Subject: 12 V supercapacitor bank for car audio

Hello,

We sell and fit car audio systems. When a big amplifier hits a bass note, the supply sags, the lights dim and the sound suffers. We want a supercapacitor bank that sits near the amplifiers, wired in parallel with the car's battery, and fills those dips. We expect to sell 3,000 a year.

It goes into the tray we already fit for U1R batteries. That takes a base of 199 x 134 mm, its own play allowed for, and the clamp bar across the top suits anything from 150 to 190 mm tall. One person fits it in a cramped boot, so keep it under 2.5 kg. Our cables end in M6 ring lugs and come to the two top corners along one long side. Plus is on the right when you stand at that side. Installers tug the cables, so allow for 200 N upwards on either terminal.

The alternator can reach 15 V. We need at least 140 F, bursts of 100 A for a few seconds, and about 35 A rms with the music playing all evening. At 100 A the bank's own resistance should cost no more than 0.5 V. Our installer puts a 100 A fuse in the plus cable, right at the terminal.

The boot sees -30 to +50 °C, damp, splashes, and potholes that we put at 20 g. The enclosure must be self-extinguishing to UL 94 V-0. Nobody will service the inside.

We are aiming at a works cost of 120 euros, with tooling spread over the first three years. We assume you have the usual assembly hall and electronics line, and outside firms for castings, sheet metal, machining, plastics, extrusions, rubber, cable work, cut sheet goods and small printed runs.

Please tell us plainly if any of this can't be reached.

Regards,
Purchasing

# The design

**What 15 V and 100 A settle**

1. **Six cells in series.** A supercapacitor cell takes 2.7 V. Five in series would see 15 / 5 = 3.0 V each; six see 2.5 V. I buy cells matched to 2%. If one is 2% low and the other five 2% high, the low one reaches 2.58 V at 15 V.

2. **Two strings in parallel.** One string of 470 F cells gives 470 / 6 = 78 F, too little. Two give 157 F. Each cell is 35 x 60 mm, weighs 73 g and has 3.5 milliohms, so the cells come to 6 x 3.5 / 2 = 10.5 milliohms. With about 1 milliohm estimated for the rest, 100 A costs 1.15 V, over the 0.5 V asked. Six strings would get there, but 36 cells weigh 2.6 kg by themselves. I keep two strings and report the shortfall.

3. **A balancer on every cell.** A resistor shares the voltage at rest. A bleeder must start above 2.58 V, so that it stays off in normal charging, and below 2.70 V.

**Filling a battery's height**

4. **Two tiers, back to back.** Twelve upright cells would fit the floor in one layer. But the box must be at least 150 mm tall anyway, so it would be half empty, with the pack held only at its foot, and the board and cell holder would be about twice the size. Two tiers of six fill the height and are held by floor and lid. Both use the same board and the same spacer, so one spacer mould serves both. The cost aim decides this.

5. **The stack.** Each tier has a 2 mm spacer back, 63 mm posts and a 2 mm board; 20 mm standoffs part the boards. That is 154 mm. With 3.2 mm below, 5.8 mm above, a 3 mm floor raised 1 mm by the dish under it, a 3 mm lid top and 0.5 mm feet, the bank is 170.5 mm tall.

6. **Posts carry the pack, not cells.** Cells of 58 to 62 mm fit between board and cup floor without being squeezed. Their tabs are soldered; their far ends sit in silicone in 9 mm cups. Openings of 28 mm keep the cells' vents free.

7. **Bonded pegs at both ends.** Four pegs in the floor and four in the lid enter the hollow posts with epoxy. The pack stands on the floor's shoulders and stops 1.6 mm short of the lid's, so the lid can seat on the case. Two foam pads, squeezed from 8 to 5.8 mm, steady the pack while the epoxy sets. A tier with its cells, board and copper weighs about 0.7 kg, so at 20 g it pushes sideways with 0.7 x 20 x 9.8 = 137 N, or 34 N a post. Taken as a plain cantilever 65 mm long, that gives about 25 MPa in a peg above its shoulder. Ribs and stops 0.5 mm from the lower spacer, and ribs beside the upper one, back this up.

**Getting 100 A out without clamping laminate**

8. **Brass bushes in the boards.** Laminate creeps under a bolt and the joint loosens. A tinned bush, soldered in, stands 1.5 mm proud of both board faces, so each M6 bolt clamps only metal, under a conical washer.

9. **Copper links between the tiers.** Turning the upper board over moves its bushes from x = 35 to x = -35. A Z-shaped link, 18 x 1.52 mm, joins like ends and carries 50 A. Nuts pressed into it mean that nobody has to hold one between the boards.

10. **Two 25 mm² leads** run from the lower bushes to the terminals, at 4 A/mm² in a burst. There is no fuse inside, because the installer's can be changed and a sealed one can't. So nothing clears a short straight across the terminals, and 1.3 kA through a dropped spanner can burn the installer. Two soft PVC caps are therefore packed with the bank, 22 mm wide and 12 mm deep inside, to cover bolt, lug and the terminal's 20 mm head. The fitting instructions must say to take out the fuse, slide the caps on the cables, bolt on the lugs and push the caps home. Only then is the bank charged, through a lamp in the fuse's place, because a flat bank could draw up to 12 / 0.0115 = 1.0 kA and blow the fuse. For removal, the fuse comes out again and a lamp from its bank side to minus empties the bank before a cap is lifted. The caps' necks suit 25 mm² cable, which is my assumption; please confirm yours.

**Keeping the boot's water out**

11. **Plastic box, moulded.** At 35 A rms the loss is 35² x 0.0115 = 14 W over about 0.17 m² of wall. At a usual 10 W/m²K the wall runs 8 K above the boot, but the cells' further rise through the still air inside isn't worked out, so plastic without fins isn't yet shown to be enough. A metal box would also have to be insulated from the terminals. Flame-retardant ABS can meet V-0, and the volume carries moulds.

12. **Bonded seam.** Screws and a gasket would allow repair, which nobody asks for, and need a flange inside a fixed outline. Instead a tongue 8 mm high sits in an epoxy-filled groove.

13. **Terminals moulded into the lid.** Each is threaded from both ends with 5 mm of solid brass between the holes, so no water passes through the metal. A hexagon takes torque and a neck takes pull.

14. **A membrane and a relief valve.** Sealed air going from -30 to +50 °C gains a third in pressure, about 900 N on a long wall. A porous membrane evens that out. If a cell vents, an umbrella valve opens at 0.05 bar. Both sit in a 3 mm deep bay that drains over the lid's end.

**How each piece is made**

- Case: injection moulded. Four slides keep the outside upright; 0.5° of draft would take 2.4 mm off the base and leave it loose in the tray.
- Lid: injection moulded over both terminals; drafted, with cored recesses.
- Spacer: two-plate mould, with drafted cups and posts.
- Terminals and bushes: turned from brass bar and tinned. The terminals' hexagon is milled.
- Links: stamped and bent from copper, then tinned.
- Boards: 2 mm FR4 with heavy copper, the balancers' parts all on one side.
- Foam pads and insulating sheets: cut with steel-rule dies.
- Bought: cells, lugs, cable, standoffs, fasteners, membrane, valve and terminal caps.

**Built on an upturned lid**

1. Fit membrane and valve. Turn the lid over and bolt the leads to the terminals at 6 Nm.
2. Press the nuts into the links.
3. On each board with its bushes, stick the insulating sheet, set six discharged cells, add the spacer with silicone, and solder the tabs.
4. Bolt the links to the upper board. Join the tiers with standoffs and M4 screws, stick on the pads, test, and discharge the cells again.
5. Put epoxy on the lid's pegs and set the pack on them. Bolt the leads to the lower bushes, in plain sight, and set each lead in a dab of silicone.
6. Put epoxy in the groove and on the floor's pegs, lower the case and weight it until cured.

**Check against the brief**

- Base 199 x 134 mm: met.
- Height 150 to 190 mm: met, 170.5 mm; about 176 mm over the cable bolts and 178 mm over their caps.
- Under 2.5 kg: met by estimate. The pieces add up to about 2.05 kg.
- 140 F: 157 F nominal, but not shown as a minimum; cells more than 10% low would miss it, and matching sets no lower limit. The cell order must demand at least 420 F each, with ageing allowed for.
- 15 V: met for the 2% spread, with 2.58 V on the weakest cell. Uneven leakage is left to the balancers, which are to be tested.
- 0.5 V at 100 A: **missed, 1.15 V.** It needs a cell of at most 1.3 milliohms in the same size, with at least 420 F to keep the bank at 140 F. That would give 0.49 V, so the 1 milliohm estimated for the rest must be measured. If no maker has one, would you accept 1.15 V? Into a short this bank gives 15 / 0.0115 = 1.3 kA; with the better cell it would be 15 / 0.0049 = 3.1 kA.
- 100 A bursts and 35 A rms: the cells' temperature at +50 °C must be worked out against their maker's limit, then tested; the thermal switch, not in the model yet, must not trip there. If they run too hot, the better cell cuts 14 W to 35² x 0.0049 = 6 W.
- -30 to +50 °C, splashes and 20 g: to be tested. The specification claims no wider range. The pegs' 25 MPa leaves out the shoulder's notch and repeated blows; compare it with the ABS grade's fatigue strength first, and thicken the pegs if need be.
- 200 N on a terminal: about 4 MPa where the plastic holds the hexagon; the lid around it is to be tested.
- V-0 enclosure: met only if the ABS grade, still to be named, is rated V-0 at 0.9 mm, the tongue's thickness below its chamfer; the lip has 1 mm. Otherwise both must be thickened.
- M6 lugs, plus on the right: met. Both terminals are tapped M6 and sit in the top corners of one long side, plus on the right seen from there.
- 120 euros: not costed; prices for the cells, and for the moulds spread over 9,000 banks, are needed before release. The repeated tier and the single spacer mould serve it.

Trade-off I accept: the bank can't be repaired.

One danger I don't accept. Protection against overheating is **missed**: there is no thermal cut-out, so a long load above about 40 A rms (an estimate) but below the fuse's rating can overheat the bank. A thermal switch on the cells, its lead sealed into the lid, must turn the amplifiers off. Its opening temperature has to come from the heat test, above what the cells reach in an evening at 35 A rms and +50 °C but below their limit, and the lead's way through the lid has to be designed. The model still lacks switch and better cell, and the bank can't be released without the first, nor without the second unless you accept 1.15 V.

design.py (build123d, millimetres) builds the pieces and their assembly, and ends with product, the parts list, where each made piece names the folder of its shop programs. Its other words: bodies: what moves as one, the first standing still; joins: how the copies of a body hold; order: each copy with the way it comes from, and how far; yearly: how many are made in a year; spec: the ratings, loads, sizes and flows of such a product; tools: tool points with their payload; harnesses: wires and cables with their ends, holds and runs, cut to length.

FILE: design.py
"""12 V, 150 F supercapacitor bank in a U1R battery case: two strings of six cells, back to back."""
from build123d import *


DRAFT = 0.5
UP = (Align.CENTER, Align.CENTER, Align.MIN)
DOWN = (Align.CENTER, Align.CENTER, Align.MAX)
SIDES = (1, -1)  # along y: plus, then minus

# Case
WIDTH, HEIGHT, SEAM_Z = 134, 170.5, 138
LENGTH = 199  # battery group U1R
CORNER_R, BOTTOM_R = 3, 2.5
FOOT_D, FOOT_H, FOOT_INSET = 16, 0.5, 20
RIM_WALL, FLOOR, INSIDE_R = 2.4, 3, 1.2
DISH_W, DISH_L, DISH_R, DISH_DEPTH = 110, 134, 10, 1  # keeps the floor's middle off the tray
GATE_SINK_D, GATE_SINK = 8, 0.3  # sinks the sprue's mark into the dish
TONGUE_H, LIP, BOND_LINE, LEAD_IN = 8, 1, 0.4, 0.4
RIB_T, RIB_H, ROOT_R, PACK_PLAY, STOP_W = 1.8, 15, 0.5, 0.5, 20
PEG_D, PEG_TIP_D, PEG_H, PEG_CHAMFER, SHOULDER_L, SHOULDER_H = 10.5, 10.2, 12, 0.8, 18, 4.2  # in floor and lid

# Lid; z = 0 at the seam
LID_H = HEIGHT - SEAM_Z
SKIRT_H, STEP, TIER_R, EDGE_R = 12, 1.75, 1, 0.7
TIER_W, TIER_L = WIDTH - 2 * STEP, LENGTH - 2 * STEP
RECESS, RECESS_DEPTH = 38, 8.5  # square
RECESS_R = 10  # spreads a cable's pull
SEAT_D, SEAT_H = 30.5, 1.5
LID_TOP, LID_WALL, GROOVE_W, GROOVE_DEPTH = 3, 2.5, 2, 9.5
BOSS_D, BOSS_FLOOR = 27, 2
SIGN_L, SIGN_W, SIGN_DEPTH, SIGN_Y = 10, 2, 0.4, 52
BAY_W, BAY_L, BAY_R, BAY_DEPTH, BAY_X = 46, 32, 6, 3, -28  # holds the vents and drains over the end
VENT_D, VENT_AT, MEMBRANE_D, MEMBRANE_T = 3, (-42, 80), 12, 0.3
VALVE_D, VALVE_H, STEM_D, BULB_D, VALVE_AT = 22, 2.5, 4, 5.2, (-20, 80)
PORT_D, PORT_CIRCLE, PORTS = 4, 14, 6
BAY_Z = LID_H - BAY_DEPTH

# Terminal; z = 0 on the face that takes the ring lug
TERMINAL_D, TERMINAL_PROUD, TERMINAL_R, TERMINAL_INSET = 20, 3, 0.6, 20.7
TERMINAL_L, HEAD_L, NECK_D, NECK_L, SHANK_D, SHANK_R = 32, 5.5, 16, 3, 14, 0.4
HEX_AF, HEX_L, HEX_R = 17, 14, 1
HEX_END = HEAD_L + NECK_L + HEX_L
M6, M6_CLEAR, M6_CORE, BREAK = 6, 6.6, 5, 0.3  # ISO metric M6 x 1
THREAD_DEPTH, DRILL_DEPTH = 12, 13.5  # 10 of full thread and the tap's lead
TERMINAL_X = WIDTH / 2 - TERMINAL_INSET
TERMINAL_XY = [(TERMINAL_X, s * (LENGTH / 2 - TERMINAL_INSET)) for s in SIDES]
TERMINAL_Z = LID_H - RECESS_DEPTH + SEAT_H + TERMINAL_PROUD

# Cell board; z = 0 on the cells' side, the balancers lie on top
BOARD_W, BOARD_L, BOARD_T, BOARD_R = 124, 108, 2, 4
EAR_W, OVER_EARS = 52, 148  # an ear at each end carries a bush
CELL_D, CELL_L, CELL_PITCH, ROW_Y = 35, 60, 41.2, 24
TAB_W, TAB_T, TAB_L, SLOT_L, SLOT_W = 6.6, 0.7, 6.2, 7.8, 1
TABS = [(11.4, 0, 90), (-7, -4.4, 0)]  # x, y and angle of the plus and the minus tab
STRING = [(s * n * CELL_PITCH, s * ROW_Y, 90 - 90 * s) for s in SIDES for n in (1, 0, -1)]  # from plus to minus
STUD_X, STUD_Y, BUSH_HOLE = 35, 62, 13
STUD_XY = [(STUD_X, s * STUD_Y) for s in SIDES]
M4, M4_CLEAR, STANDOFF_L, STANDOFF_AF, STANDOFF_Y = 4, 4.5, 20, 7, 44
STANDOFF_XY = [(a * CELL_PITCH / 2, b * STANDOFF_Y) for a in SIDES for b in SIDES]

# The rest of the pack
SPACER_W, SPACER_L, SPACER_T, SPACER_R, SPACER_CHAMFER = 124, 104, 2, 4, 0.8
CUP_BORE = 35.1  # at the floor; with its draft it is a cell holder's 0.2 to 0.4 over the sleeve
CUP_WALL, CUP_H, CUP_R, CUP_VENT_D = 1.5, 9, 0.4, 28
POST_H = 63  # the posts set the pack's height, for cells 58 to 62 long
POST_D, WELL_D, WELL_FLOOR = 13.8, 10.7, 2
PAD_L, PAD_W, PAD_T, PAD_R = 22, 12, 8, 1
SHEET_T, SHEET_SLOT_L, SHEET_SLOT_W = 0.5, 9, 3
BUSH_D, BUSH_L, FLANGE_D, FLANGE_T = BUSH_HOLE - 0.2, 3.5, 17, 1.5  # stands 1.5 proud of both faces
LINK_W, LINK_T, LINK_R, LINK_END, LINK_CHAMFER = 18, 1.52, 2, 9, 2
LUG_W, LUG_T, LUG_HOLE, LUG_REACH, BARREL_D, BARREL_BORE, BARREL_L = 14, 2, 6.4, 27, 9, 7, 13  # lug M6
PACK_LUG_ANGLE, LID_LUG_ANGLE = 155, 180
HOLD_X, HOLD_Y, LEAD_RUNS = -20, 79, (49, 60)  # from the pack to the hold, and on to the terminal

# Fasteners
SHORT_BOLT, LONG_BOLT, BOLT_AF, BOLT_HEAD_H = 12, 16, 10, 4  # ISO 4017 M6
CONE_D, CONE_BORE, CONE_T = 14, 6.4, 1.5  # DIN 6796 M6
CLINCH_D, CLINCH_H, CLINCH_HOLE, CLINCH_SHANK = 11, 4, 8.75, 0.9  # M6
SCREW_HEAD_D, SCREW_HEAD_H, WASHER_D, WASHER_T, RING_D, RING_T = 8, 3.1, 9, 0.8, 7.6, 0.9  # DIN 6900-3 M4

# The pack stands on the floor's shoulders, 1.6 short of the lid's; the lid squeezes its pads from 8 to 5.8.
FLOOR_Z = FOOT_H + FLOOR
PACK_Z = FLOOR_Z + SHOULDER_H + SPACER_T + POST_H + BOARD_T + STANDOFF_L / 2
RIB_PITCH = SPACER_L + 2 * PACK_PLAY + RIB_T


def places(rows):
    return [Location((x, y, 0), (0, 0, angle)) for x, y, angle in rows]


def peg():
    """A hollow peg that is bonded into a spacer's post; a cross of ribs is its shoulder."""
    with BuildPart() as part:
        Cone(PEG_D / 2, PEG_TIP_D / 2, PEG_H, align=UP)
        chamfer(part.edges().group_by(Axis.Z)[-1], PEG_CHAMFER)
        with BuildSketch():
            with PolarLocations(0, 2, angular_range=180):
                Rectangle(SHOULDER_L, RIB_T)
        extrude(amount=SHOULDER_H, taper=DRAFT)
        with BuildSketch(Plane.XY.offset(PEG_H)):
            Circle(PEG_D / 2 - RIB_T)
        extrude(amount=-PEG_H, taper=DRAFT, mode=Mode.SUBTRACT)
    return part.part


def make_case():
    with BuildPart() as hollow:
        with BuildSketch(Plane.XY.offset(SEAM_Z + TONGUE_H)):
            Rectangle(WIDTH - 2 * RIM_WALL, LENGTH - 2 * RIM_WALL)
        extrude(amount=FLOOR_Z - SEAM_Z - TONGUE_H, taper=DRAFT)
        fillet(hollow.edges().filter_by(lambda edge: abs(edge.tangent_at().Z) > 0.9), INSIDE_R)
        with BuildSketch(Plane.XY.offset(FLOOR_Z)):  # ribs beside the lower spacer
            with GridLocations(0, RIB_PITCH, 1, 2):
                Rectangle(WIDTH, RIB_T)
        extrude(amount=RIB_H, taper=DRAFT, mode=Mode.SUBTRACT)
        fillet(hollow.edges().group_by(Axis.Z)[0], 2 * ROOT_R)
    with BuildPart() as dish:
        with BuildSketch():
            RectangleRounded(DISH_W, DISH_L, DISH_R)
        extrude(amount=DISH_DEPTH, taper=60)
    with BuildPart() as case:
        with BuildSketch(Plane.XY.offset(FOOT_H)):  # upright outside: slides form the four walls
            RectangleRounded(WIDTH, LENGTH, CORNER_R)
        extrude(amount=SEAM_Z - FOOT_H)
        fillet(case.edges().group_by(Axis.Z)[0], BOTTOM_R)
        with BuildSketch(Plane.XY.offset(SEAM_Z)):  # tongue for the lid's groove
            RectangleRounded(WIDTH, LENGTH, CORNER_R)
            offset(amount=-LIP - BOND_LINE)
        extrude(amount=TONGUE_H, taper=DRAFT)
        chamfer(case.edges().group_by(Axis.Z)[-1], LEAD_IN)
        add(hollow.part, mode=Mode.SUBTRACT)
        add(Pos(Z=FLOOR_Z) * dish.part)
        add(Pos(Z=FOOT_H) * dish.part, mode=Mode.SUBTRACT)
        with Locations((0, 0, FOOT_H + DISH_DEPTH)):
            Cylinder(GATE_SINK_D / 2, GATE_SINK, align=UP, mode=Mode.SUBTRACT)
        with Locations([(x, y, FLOOR_Z) for x, y in STANDOFF_XY]):
            add(peg())
        with BuildSketch(Plane.XY.offset(FLOOR_Z)):  # side stops for the lower spacer
            with GridLocations(SPACER_W + 2 * PACK_PLAY + RIB_T, 2 * ROW_Y, 2, 2):
                Rectangle(RIB_T, STOP_W)
        extrude(amount=RIB_H, taper=DRAFT)
        with GridLocations(WIDTH - 2 * FOOT_INSET, LENGTH - 2 * FOOT_INSET, 2, 2):
            Cylinder(FOOT_D / 2, FOOT_H, align=UP)
    return case.part


def recesses(grow=0):
    """The room that the two corner recesses and the vents' bay take from the lid."""
    with BuildPart() as room:
        with BuildSketch(Plane.XY.offset(LID_H)):
            with Locations([(TIER_W / 2, s * TIER_L / 2) for s in SIDES]):
                RectangleRounded(2 * (RECESS + grow), 2 * (RECESS + grow), RECESS_R + grow)
        extrude(amount=-RECESS_DEPTH - grow, taper=DRAFT)
        with BuildSketch(Plane.XY.offset(LID_H)):
            with Locations((BAY_X, TIER_L / 2)):
                RectangleRounded(BAY_W + 2 * grow, 2 * (BAY_L + grow), BAY_R + grow)
        extrude(amount=-BAY_DEPTH - grow, taper=DRAFT)
    return room.part


def vents():
    """Holes in the bay's floor: one under the membrane, one for the valve's stem and the ports under its umbrella."""
    with BuildPart() as holes:
        with BuildSketch(Plane.XY.offset(BAY_Z)):
            with Locations(VENT_AT):
                Circle(VENT_D / 2)
            with Locations(VALVE_AT):
                Circle(STEM_D / 2)
                with PolarLocations(PORT_CIRCLE / 2, PORTS):
                    Circle(PORT_D / 2)
        extrude(amount=-LID_WALL)
    return holes.part


def make_lid(pockets=True):
    recess_z = LID_H - RECESS_DEPTH
    deck_z = recess_z - LID_WALL
    with BuildPart() as hollow:
        with BuildSketch():
            RectangleRounded(TIER_W - 2 * LID_WALL, TIER_L - 2 * LID_WALL, INSIDE_R)
        extrude(amount=LID_H - LID_TOP, taper=DRAFT)
        add(recesses(LID_WALL), mode=Mode.SUBTRACT)
        with BuildSketch(Plane.XY.offset(deck_z)):  # bosses round the terminals
            with Locations(TERMINAL_XY):
                Circle(BOSS_D / 2)
        extrude(amount=TERMINAL_Z - HEX_END - BOSS_FLOOR - deck_z, taper=DRAFT, mode=Mode.SUBTRACT)
        fillet(hollow.edges(Select.LAST).filter_by(lambda edge: edge.is_closed).group_by(Axis.Z)[-1], 2 * ROOT_R)
        with BuildSketch(Plane.XY.offset(LID_H - LID_TOP)):  # ribs beside the upper spacer
            with GridLocations(0, RIB_PITCH, 1, 2):
                Rectangle(WIDTH, RIB_T)
        extrude(amount=-RIB_H, taper=DRAFT, mode=Mode.SUBTRACT)
        fillet(hollow.edges().group_by(Axis.Z)[-1], ROOT_R)
    with BuildPart() as lid:
        with BuildSketch():
            outline = RectangleRounded(WIDTH, LENGTH, CORNER_R)
        extrude(amount=SKIRT_H, taper=DRAFT)  # draft on skirt and tier
        fillet(lid.edges().group_by(Axis.Z)[-1], EDGE_R)
        with BuildSketch(Plane.XY.offset(SKIRT_H)):
            RectangleRounded(TIER_W, TIER_L, TIER_R)
        extrude(amount=LID_H - SKIRT_H, taper=DRAFT)
        add(recesses(), mode=Mode.SUBTRACT)
        ledges = lid.edges(Select.NEW).filter_by_position(Axis.Z, recess_z, LID_H - 1)
        fillet(lid.edges().group_by(Axis.Z)[-1] + ledges, EDGE_R)
        add(hollow.part, mode=Mode.SUBTRACT)
        with Locations([Location((x, y, LID_H - LID_TOP), (180, 0, 0)) for x, y in STANDOFF_XY]):
            add(peg())
        with BuildSketch():  # groove for the tongue and its epoxy
            offset(outline, -LIP)
            offset(outline, -LIP - GROOVE_W, mode=Mode.SUBTRACT)
        extrude(amount=GROOVE_DEPTH, taper=DRAFT, mode=Mode.SUBTRACT)
        with Locations(Plane.XY.offset(recess_z)), Locations(TERMINAL_XY):
            Cylinder(SEAT_D / 2, SEAT_H, align=UP)
        if pockets:
            insert = make_terminal(tapped=False)
            with Locations(Plane.XY.offset(TERMINAL_Z)), Locations(TERMINAL_XY):
                add(insert, mode=Mode.SUBTRACT)
        add(vents(), mode=Mode.SUBTRACT)
        with BuildSketch(Plane.XY.offset(LID_H)):  # polarity signs
            with Locations([(TERMINAL_X, s * SIGN_Y) for s in SIDES]):
                Rectangle(SIGN_L, SIGN_W)
            with Locations((TERMINAL_X, SIGN_Y)):
                Rectangle(SIGN_W, SIGN_L)
        extrude(amount=-SIGN_DEPTH, mode=Mode.SUBTRACT)
    return lid.part


def make_terminal(tapped=True):
    with BuildPart() as terminal:
        Cylinder(TERMINAL_D / 2, HEAD_L, align=DOWN)
        fillet(terminal.edges().group_by(Axis.Z)[-1], TERMINAL_R)
        Cylinder(NECK_D / 2, HEAD_L + NECK_L, align=DOWN)  # the neck takes the pull
        with BuildSketch(Plane.XY.offset(-HEX_END)) as key:  # the hexagon takes the torque
            RegularPolygon(HEX_AF / 2, 6, major_radius=False)
            fillet(key.vertices(), HEX_R)
        extrude(amount=HEX_L)
        Cylinder(SHANK_D / 2, TERMINAL_L, align=DOWN)
        fillet(terminal.edges(Select.NEW), SHANK_R)
        chamfer(terminal.edges().group_by(Axis.Z)[0], BREAK)
        if tapped:
            with Locations(Plane.XY, Plane.YX.offset(TERMINAL_L)):  # blind from both ends
                CounterSinkHole(M6 / 2, M6 / 2 + BREAK, THREAD_DEPTH, 90)
                Hole(M6_CORE / 2, DRILL_DEPTH)
    return terminal.part


def make_cell_board():
    with BuildPart() as board:
        with BuildSketch() as blank:
            Rectangle(BOARD_W, BOARD_L)
            with Locations(((BOARD_W - EAR_W) / 2, 0)):
                Rectangle(EAR_W, OVER_EARS)
            fillet(blank.vertices(), BOARD_R)
            with Locations(places(STRING)), Locations(places(TABS)):
                SlotOverall(SLOT_L, SLOT_W, mode=Mode.SUBTRACT)
            with Locations(STUD_XY):
                Circle(BUSH_HOLE / 2, mode=Mode.SUBTRACT)
            with Locations(STANDOFF_XY):
                Circle(M4_CLEAR / 2, mode=Mode.SUBTRACT)
        extrude(amount=BOARD_T)
    return board.part


def wells():
    """The bores of a spacer's posts, open at its back for screw and peg."""
    with BuildPart() as bores:
        with BuildSketch(Plane.XY.offset(-SPACER_T)):
            with Locations(STANDOFF_XY):
                Circle(WELL_D / 2)
        extrude(amount=SPACER_T + POST_H - WELL_FLOOR, taper=DRAFT)
        with Locations(STANDOFF_XY):
            Cylinder(M4_CLEAR / 2, POST_H, align=UP)
    return bores.part


def make_cell_spacer():
    """A tray of six cups, with four posts that carry the board; z = 0 on the cups' floor."""
    with BuildPart() as spacer:
        with BuildSketch():
            RectangleRounded(SPACER_W, SPACER_L, SPACER_R)
        extrude(amount=-SPACER_T)
        chamfer(spacer.edges().group_by(Axis.Z)[0], SPACER_CHAMFER)  # leads in between the ribs
        with BuildSketch():
            with Locations(places(STRING)):
                Circle(CUP_BORE / 2 + CUP_WALL)
                Circle(CUP_BORE / 2, mode=Mode.SUBTRACT)
        extrude(amount=CUP_H, taper=2 * DRAFT)
        fillet(spacer.edges(Select.LAST).group_by(Axis.Z)[0], CUP_R)
        with BuildSketch(Plane.XY.offset(CUP_H)):  # leads the cells in
            with Locations(places(STRING)):
                Circle((CUP_BORE + CUP_WALL) / 2)
        extrude(amount=-CUP_WALL, taper=30, mode=Mode.SUBTRACT)
        with BuildSketch():
            with Locations(STANDOFF_XY):
                Circle(POST_D / 2)
        extrude(amount=POST_H, taper=DRAFT)
        fillet(spacer.edges(Select.LAST).group_by(Axis.Z)[0], ROOT_R)
        add(wells(), mode=Mode.SUBTRACT)
        with Locations(places(STRING)):  # the cells' vents stay free
            Hole(CUP_VENT_D / 2)
    return spacer.part


def make_bush():
    """Soldered into the board by its flange, so that the bolt clamps metal alone; z = 0 under the flange."""
    with BuildPart() as bush:
        Cylinder(FLANGE_D / 2, FLANGE_T, align=UP)
        Cylinder(BUSH_D / 2, BUSH_L, align=DOWN)
        Hole(M6_CLEAR / 2)
        rims = bush.edges().group_by(Axis.Z)
        chamfer(rims[0] + rims[-1], BREAK)
    return bush.part


def make_link():
    """A Z of copper bar from a bush of one board to the like bush of the other."""
    reach, rise = STUD_X + LINK_END, (STANDOFF_L - LINK_T) / 2 - FLANGE_T
    with BuildPart() as link:
        with BuildSketch(Plane.XZ):
            with BuildLine():
                FilletPolyline((reach, -rise), (0, -rise), (0, rise), (-reach, rise), radius=LINK_R + LINK_T / 2)
            trace(line_width=LINK_T)
        extrude(amount=LINK_W / 2, both=True)
        corners = link.edges().filter_by(Axis.Z).group_by(Axis.X)
        chamfer(corners[0] + corners[-1], LINK_CHAMFER)
        with GridLocations(2 * STUD_X, 0, 2, 1):
            Hole(CLINCH_HOLE / 2)
    return link.part


def make_foam_pad():
    with BuildPart() as pad:
        with BuildSketch():
            RectangleRounded(PAD_L, PAD_W, PAD_R)
        extrude(amount=PAD_T)
    return pad.part


def make_insulating_sheet():
    """Lies between the cans' rims and the board's copper."""
    with BuildPart() as sheet:
        with BuildSketch():
            RectangleRounded(BOARD_W, BOARD_L, BOARD_R)
            with Locations(STANDOFF_XY):
                Circle(POST_D / 2, mode=Mode.SUBTRACT)
            with Locations(places(STRING)), Locations(places(TABS)):
                SlotOverall(SHEET_SLOT_L, SHEET_SLOT_W, mode=Mode.SUBTRACT)
        extrude(amount=SHEET_T)
    return sheet.part


def make_supercapacitor():
    with BuildPart() as cell:
        Cylinder(CELL_D / 2, CELL_L, align=DOWN)
        fillet(cell.edges().filter_by(GeomType.CIRCLE), 1)
        with Locations((0, 0, -6)):  # the bead that seals the can
            Torus(CELL_D / 2 + 1, 2.5, mode=Mode.SUBTRACT)
        with Locations(places(TABS)):
            Box(TAB_W, TAB_T, TAB_L, align=UP)
    return cell.part


def make_lug():
    with BuildPart() as lug:
        with BuildSketch():
            Circle(LUG_W / 2)
            Rectangle(LUG_W / 2, LUG_W, align=(Align.MIN, Align.CENTER))
            Circle(LUG_HOLE / 2, mode=Mode.SUBTRACT)
        extrude(amount=LUG_T)
        with BuildSketch(Plane.YZ.offset(LUG_W / 2)):  # the palm opens into the barrel
            RectangleRounded(LUG_W, LUG_T, 0.4, align=(Align.CENTER, Align.MIN))
        with BuildSketch(Plane.YZ.offset(LUG_REACH - BARREL_L)):
            RectangleRounded(BARREL_D, BARREL_D, BARREL_D / 2 - 0.1, align=(Align.CENTER, Align.MIN))
        loft()
        with Locations(Location((LUG_REACH, 0, BARREL_D / 2), (0, 90, 0))):
            Cylinder(BARREL_D / 2, BARREL_L, align=DOWN)
            Hole(BARREL_BORE / 2, BARREL_L)
    return lug.part


def hexagon(flats, height, bore=0):
    """A bolt's head or a standoff, with turned corners."""
    with BuildPart() as prism:
        Cylinder(0.6 * flats, height, align=UP)
        chamfer(prism.edges().filter_by(GeomType.CIRCLE), 0.09 * flats)
        with BuildSketch():
            RegularPolygon(flats / 2, 6, major_radius=False)
        extrude(amount=height, mode=Mode.INTERSECT)
        if bore:
            Hole(bore / 2)
    return prism.part


def make_standoff():
    return hexagon(STANDOFF_AF, STANDOFF_L, M4)


def make_clinch_nut():
    with BuildPart() as nut:
        Cylinder(CLINCH_D / 2, CLINCH_H, align=UP)
        Cylinder(CLINCH_HOLE / 2, CLINCH_SHANK, align=DOWN)
        Hole(M6 / 2)
    return nut.part


def make_bolt(length):
    with BuildPart() as bolt:
        Cylinder(M6 / 2, length, align=DOWN)
        chamfer(bolt.edges().group_by(Axis.Z)[0], 0.6)
        add(hexagon(BOLT_AF, BOLT_HEAD_H))
    return bolt.part


def make_screw():
    """With its captive spring ring and plain washer."""
    with BuildPart() as screw:
        Cylinder(SCREW_HEAD_D / 2, SCREW_HEAD_H, align=UP)
        fillet(screw.edges().group_by(Axis.Z)[-1], 1.6)
        with Locations((0, 0, SCREW_HEAD_H)), PolarLocations(0, 2, angular_range=180):  # cross recess
            Box(4.4, 1, 2, align=DOWN, mode=Mode.SUBTRACT)
        Cylinder(M4 / 2, SHORT_BOLT, align=DOWN)
        Cylinder(RING_D / 2, RING_T, align=DOWN)
        with Locations((0, 0, -RING_T)):
            Cylinder(WASHER_D / 2, WASHER_T, align=DOWN)
    return screw.part


def make_conical_washer():
    """Pressed flat; free, it is a cone 2 high."""
    with BuildPart() as washer:
        Cylinder(CONE_D / 2, CONE_T, align=UP)
        Hole(CONE_BORE / 2)
    return washer.part


def make_vent_membrane():
    with BuildPart() as membrane:
        Cylinder(MEMBRANE_D / 2, MEMBRANE_T, align=UP)
    return membrane.part


def make_relief_valve():
    """A rubber umbrella, drawn flat on its seat by the bulb under the lid; free, it is cupped."""
    with BuildPart() as valve:
        with BuildSketch(Plane.XZ):
            with BuildLine():
                Polyline((0, VALVE_H), (0, -LID_WALL - BULB_D), (STEM_D / 4, -LID_WALL - BULB_D), (BULB_D / 2, -LID_WALL),
                         (STEM_D / 2, -LID_WALL), (STEM_D / 2, 0), (VALVE_D / 2, 0), (VALVE_D / 2, 0.5))
                TangentArc((0, VALVE_H), (VALVE_D / 2, 0.5), tangent=(1, 0))
            make_face()
        revolve()
    return valve.part


# Places. The upper tier is the lower one turned over about y.
OVER = Rot(X=180)
TIERS = [Location((0, 0, PACK_Z), (0, turn, 0)) * Pos(Z=-STANDOFF_L / 2 - BOARD_T) for turn in (0, 180)]
STUDS = [tier * Pos(x, y, BOARD_T) for tier in TIERS for x, y in STUD_XY]
BUSH_ENDS = [stud * Pos(Z=-BUSH_L) * OVER for stud in STUDS]
PACK_LUGS = [end * Rot(Z=-s * PACK_LUG_ANGLE) for end, s in zip(BUSH_ENDS, SIDES)]
LINK_SEATS = [end * Pos(Z=lug) for end, lug in zip(BUSH_ENDS, (LUG_T, LUG_T, 0, 0))]
LID_LUGS = [Location((x, y, SEAM_Z + TERMINAL_Z - TERMINAL_L), (180, 0, -s * LID_LUG_ANGLE))
            for (x, y), s in zip(TERMINAL_XY, SIDES)]
TERMINAL_SEATS = [place * Pos(Z=LUG_T) for place in LID_LUGS]
SCREW_SEATS = [tier * Pos(x, y, -WELL_FLOOR) * OVER for tier in TIERS for x, y in STANDOFF_XY]

if __name__ == "__main__":
    terminal, board, cell, spacer = make_terminal(), make_cell_board(), make_supercapacitor(), make_cell_spacer()
    link, pad, sheet, lug, screw = make_link(), make_foam_pad(), make_insulating_sheet(), make_lug(), make_screw()
    standoff, bush, nut, washer = make_standoff(), make_bush(), make_clinch_nut(), make_conical_washer()
    link_bolt, terminal_bolt = make_bolt(LONG_BOLT), make_bolt(SHORT_BOLT)
    assembly = Compound(children=[
        Location() * make_case(),  # Case-1
        Pos(Z=SEAM_Z) * make_lid(),  # Lid-1
        *[Pos(x, y, SEAM_Z + TERMINAL_Z) * terminal for x, y in TERMINAL_XY],  # Terminal
        Pos(*VENT_AT, SEAM_Z + BAY_Z) * make_vent_membrane(),  # Vent membrane-1
        Pos(*VALVE_AT, SEAM_Z + BAY_Z) * make_relief_valve(),  # Relief valve-1
        *[tier * board for tier in TIERS],  # Cell board
        *[stud * bush for stud in STUDS],  # Bush
        *[tier * Pos(Z=-SHEET_T) * sheet for tier in TIERS],  # Insulating sheet
        *[tier * Pos(Z=-SHEET_T) * place * cell for tier in TIERS for place in places(STRING)],  # Supercapacitor
        *[tier * Pos(Z=-POST_H) * spacer for tier in TIERS],  # Cell spacer
        *[TIERS[1] * Pos(0, s * STANDOFF_Y, -POST_H - SPACER_T - PAD_T) * pad for s in SIDES],  # Foam pad
        *[TIERS[0] * Pos(x, y, BOARD_T) * standoff for x, y in STANDOFF_XY],  # Standoff
        *[seat * Pos(Z=WASHER_T + RING_T) * screw for seat in SCREW_SEATS],  # Screw
        *[Pos(0, y, PACK_Z) * link for _, y in STUD_XY],  # Link
        *[stud * Pos(Z=FLANGE_T + LINK_T) * nut for stud in STUDS],  # Clinch nut
        *[place * lug for place in PACK_LUGS + LID_LUGS],  # Lug
        *[seat * washer for seat in LINK_SEATS + TERMINAL_SEATS],  # Conical washer
        *[seat * Pos(Z=CONE_T) * link_bolt for seat in LINK_SEATS],  # Link bolt
        *[seat * Pos(Z=CONE_T) * terminal_bolt for seat in TERMINAL_SEATS],  # Terminal bolt
    ])


def copies(name, first, last):
    return [f"{name}-{n}" for n in range(first, last + 1)]


def put(names, side, travel):
    """A step of the assembly, from above (1) or from below (-1)."""
    return {"put": names, "from": [0, 0, side], "travel": travel}


def tier_steps(n, side):
    """Board n gets its bushes, then sheet and cells on the given side; the spacer holds the cells for soldering."""
    return [{"put": [f"Cell board-{n}"]}, put(copies("Bush", 2 * n - 1, 2 * n), -side, 10),
            put([f"Insulating sheet-{n}"], side, 10), put(copies("Supercapacitor", 6 * n - 5, 6 * n), side, 10),
            put([f"Cell spacer-{n}"], side, 70)]


def link_steps(n):
    return [{"put": [f"Link-{n}"]}, put([f"Clinch nut-{n}"], 1, 20), put([f"Clinch nut-{n + 2}"], -1, 20)]


def lug_end(place, lug, on):
    mouth = (place * Pos(LUG_REACH, 0, BARREL_D / 2)).position
    return {"on": on, "drawn": lug, "by": "ring M6", "at": list(mouth), "out": list(place.x_axis.direction)}


def lead(n, name, net, colour):
    """A half loop of cable from the lower board to the terminal, set in a dab of silicone on the upper board's ear."""
    dab = [HOLD_X, SIDES[n - 1] * HOLD_Y, PACK_Z + (STANDOFF_L + BOARD_T) / 2]
    return {"name": name, "after": f"Link bolt-{n}",
            "ends": {"pack": lug_end(PACK_LUGS[n - 1], f"Lug-{n}", f"Bush-{n}"),
                     "terminal": lug_end(LID_LUGS[n - 1], f"Lug-{n + 2}", f"Terminal-{n}")},
            "holds": {"dab": {"by": "glue", "on": "Cell board-2", "at": dab, "along": [0, 0, 1]}},
            "runs": [["pack", LEAD_RUNS[0], "dab", LEAD_RUNS[1], "terminal"]],
            "wires": [[net, "pack.1", "terminal.1", f"25 mm2 silicone {colour}", 100]]}


product = {
    "name": "12 V 150 F supercapacitor bank for car audio, group U1R",
    "yearly": 3000,
    "pieces": {
        "Case": {"folder": "case", "material": "ABS V0", "finish": "#4d5257 plastic"},
        "Lid": {"folder": "lid", "material": "ABS V0", "finish": "#b9b5b1 plastic"},
        "Terminal": {"folder": "terminal", "material": "brass C360", "finish": "tin"},
        "Cell board": {"folder": "cell_board", "material": "FR4", "finish": "green"},
        "Cell spacer": {"folder": "cell_spacer", "material": "ABS V0", "finish": "black plastic"},
        "Bush": {"folder": "bush", "material": "brass C360", "finish": "tin"},
        "Link": {"folder": "link", "material": "copper ETP", "finish": "tin"},
        # Soft EVA seats the pack until the epoxy has set; it is drawn at its free thickness into the lid
        "Foam pad": {"folder": "foam_pad", "material": "foam", "finish": "black foam"},
        "Insulating sheet": {"folder": "insulating_sheet", "material": "vulcanised fibre", "finish": "#5f8078 card"},
        "Supercapacitor": {"bought": "supercapacitor 470 F 2.7 V, matched to 2%, 3.5 milliohms, 35 x 60, solder tabs",
                           "material": "aluminium", "finish": "#1f4fa8 plastic", "grams": 73},
        "Lug": {"bought": "tubular cable lug 25 mm2, M6", "material": "copper, tinned", "finish": "tin", "grams": 7},
        "Standoff": {"bought": "brass standoff M4 x 20, hexagon 7, tapped through", "material": "brass",
                     "finish": "brass", "grams": 5.6,
                     "threads": [{"male": False, "d": M4, "pitch": 0.7, "from": [0, 0, z], "to": [0, 0, STANDOFF_L / 2]}
                                 for z in (0, STANDOFF_L)]},
        "Vent membrane": {"bought": "self-adhesive vent membrane 12 mm", "finish": "white plastic", "grams": 0.1},
        "Relief valve": {"bought": "umbrella relief valve 22 mm, EPDM, opens at 0.05 bar", "material": "rubber EPDM",
                         "finish": "black rubber", "grams": 0.8},
        # Every M6 joint is tightened to 6 Nm, the screws to 0.6 Nm
        "Conical washer": {"bought": "conical spring washer M6, DIN 6796, 6.4 x 14 x 1.5", "material": "spring steel",
                           "finish": "zinc steel", "grams": 1.4},
        "Clinch nut": {"bought": "CLINCH M6"},
        "Link bolt": {"bought": "ISO4017 M6x16"},
        "Terminal bolt": {"bought": "ISO4017 M6x12"},
        "Screw": {"bought": "pan head screw M4 x 12, captive spring and plain washers DIN 6900-3, nylon patch",
                  "material": "zinc steel", "finish": "zinc steel", "grams": 2.5,
                  "threads": [{"male": True, "d": M4, "pitch": 0.7, "from": [0, 0, -RING_T - WASHER_T],
                               "to": [0, 0, -SHORT_BOLT]}]},
    },
    "bodies": {"bank": ["Case-1"]},
    "joins": [
        # Epoxy fills the lid's groove and the play round the eight pegs, and is not drawn
        ["Lid-1", "Case-1", "glue"], ["Cell spacer-1", "Case-1", "glue"], ["Cell spacer-2", "Lid-1", "glue"],
        ["Vent membrane-1", "Lid-1", "glue"], ["Relief valve-1", "Lid-1", "snap"],
        *[["Lid-1", name, "overmould"] for name in copies("Terminal", 1, 2)],
        *[[f"Bush-{n + 1}", f"Cell board-{n // 2 + 1}", "solder"] for n in range(4)],
        *[[f"Clinch nut-{n + 1}", f"Link-{n % 2 + 1}", "press"] for n in range(4)],
        *[[f"Supercapacitor-{n + 1}", f"Cell board-{n // 6 + 1}", "solder"] for n in range(12)],
        # Neutral-cure silicone beds each cell's rim on its cup's lip and is not drawn
        *[[f"Supercapacitor-{n + 1}", f"Cell spacer-{n // 6 + 1}", "glue"] for n in range(12)],
        *[[f"Insulating sheet-{n}", f"Cell board-{n}", "glue"] for n in (1, 2)],
        *[[name, "Cell spacer-2", "glue"] for name in copies("Foam pad", 1, 2)],
    ],
    "harnesses": [lead(1, "Plus lead", "PLUS", "red"), lead(2, "Minus lead", "GND", "black")],
    # The bank is built on its upturned lid: each bolt faces a socket, the groove holds its epoxy, the case goes on last.
    "order": [
        # The lid is moulded round the terminals rather than put on them
        {"put": copies("Terminal", 1, 2)}, put(["Lid-1"], 1, 35), put(["Vent membrane-1", "Relief valve-1"], 1, 15),
        put(copies("Lug", 3, 4), -1, 10),  # crimped to the leads, whose other ends are still free
        put(copies("Conical washer", 5, 6), -1, 10), put(copies("Terminal bolt", 1, 2), -1, 20),
        *[{"group": f"link {n}", "steps": link_steps(n)} for n in (1, 2)],
        {"group": "upper tier", "steps": [
            *tier_steps(2, 1), put(["@link 1"], -1, 20), put(["@link 2"], -1, 20),
            put(copies("Conical washer", 3, 4), 1, 10), put(copies("Link bolt", 3, 4), 1, 20)]},
        {"group": "pack", "steps": [
            *tier_steps(1, -1), put(copies("Standoff", 1, 4), 1, 10), put(copies("Screw", 1, 4), -1, 80),
            put(["@upper tier"], 1, 30), put(copies("Screw", 5, 8), 1, 80), put(copies("Foam pad", 1, 2), 1, 10)]},
        put(["@pack"], -1, 50),
        put(copies("Lug", 1, 2), -1, 10),
        put(copies("Conical washer", 1, 2), -1, 10), put(copies("Link bolt", 1, 2), -1, 20),
        put(["Case-1"], -1, 150),
    ],
    "spec": {
        "size": [LENGTH, WIDTH, HEIGHT], "grams": 2050,
        # 12 V is nominal and 15 V the most; 100 A and 1,200 W are bursts of seconds
        "volts": 12, "amps": 100, "watts": 1200, "use": "vehicle", "celsius": [-30, 50],
        "ka": 1.3,  # 15 V into a short through 11.5 milliohms
        "watts_lost": 115,  # during a burst of 100 A through 11.5 milliohms
        "fused_outside": "100 A in the plus cable at the terminal, where it can be changed",
        # On a 2 mm lug these bolts enter 6.8 of the 10 mm thread
        "packed_loose": {"ISO4017 M6x12": 2, "ISO7089 M6": 2, "spring lock washer M6, DIN 127 B": 2,
                         "soft PVC terminal cap, 22 x 12 inside, neck for 25 mm2 cable": 2},
        "loads": [{"on": name, "newtons": 200, "way": [0, 0, 1]} for name in copies("Terminal", 1, 2)],  # a cable's pull
        "mates": [["Terminal-1", "M6"], ["Terminal-2", "M6"], *[[name, "lug M6"] for name in copies("Lug", 1, 4)],
                  ["Case-1", "U1R battery tray"]],
        "swap": {"pull": [0, 0, 1], "grip": "Case-1", "live": False, "tools": True},  # discharged through a lamp first
    },
}
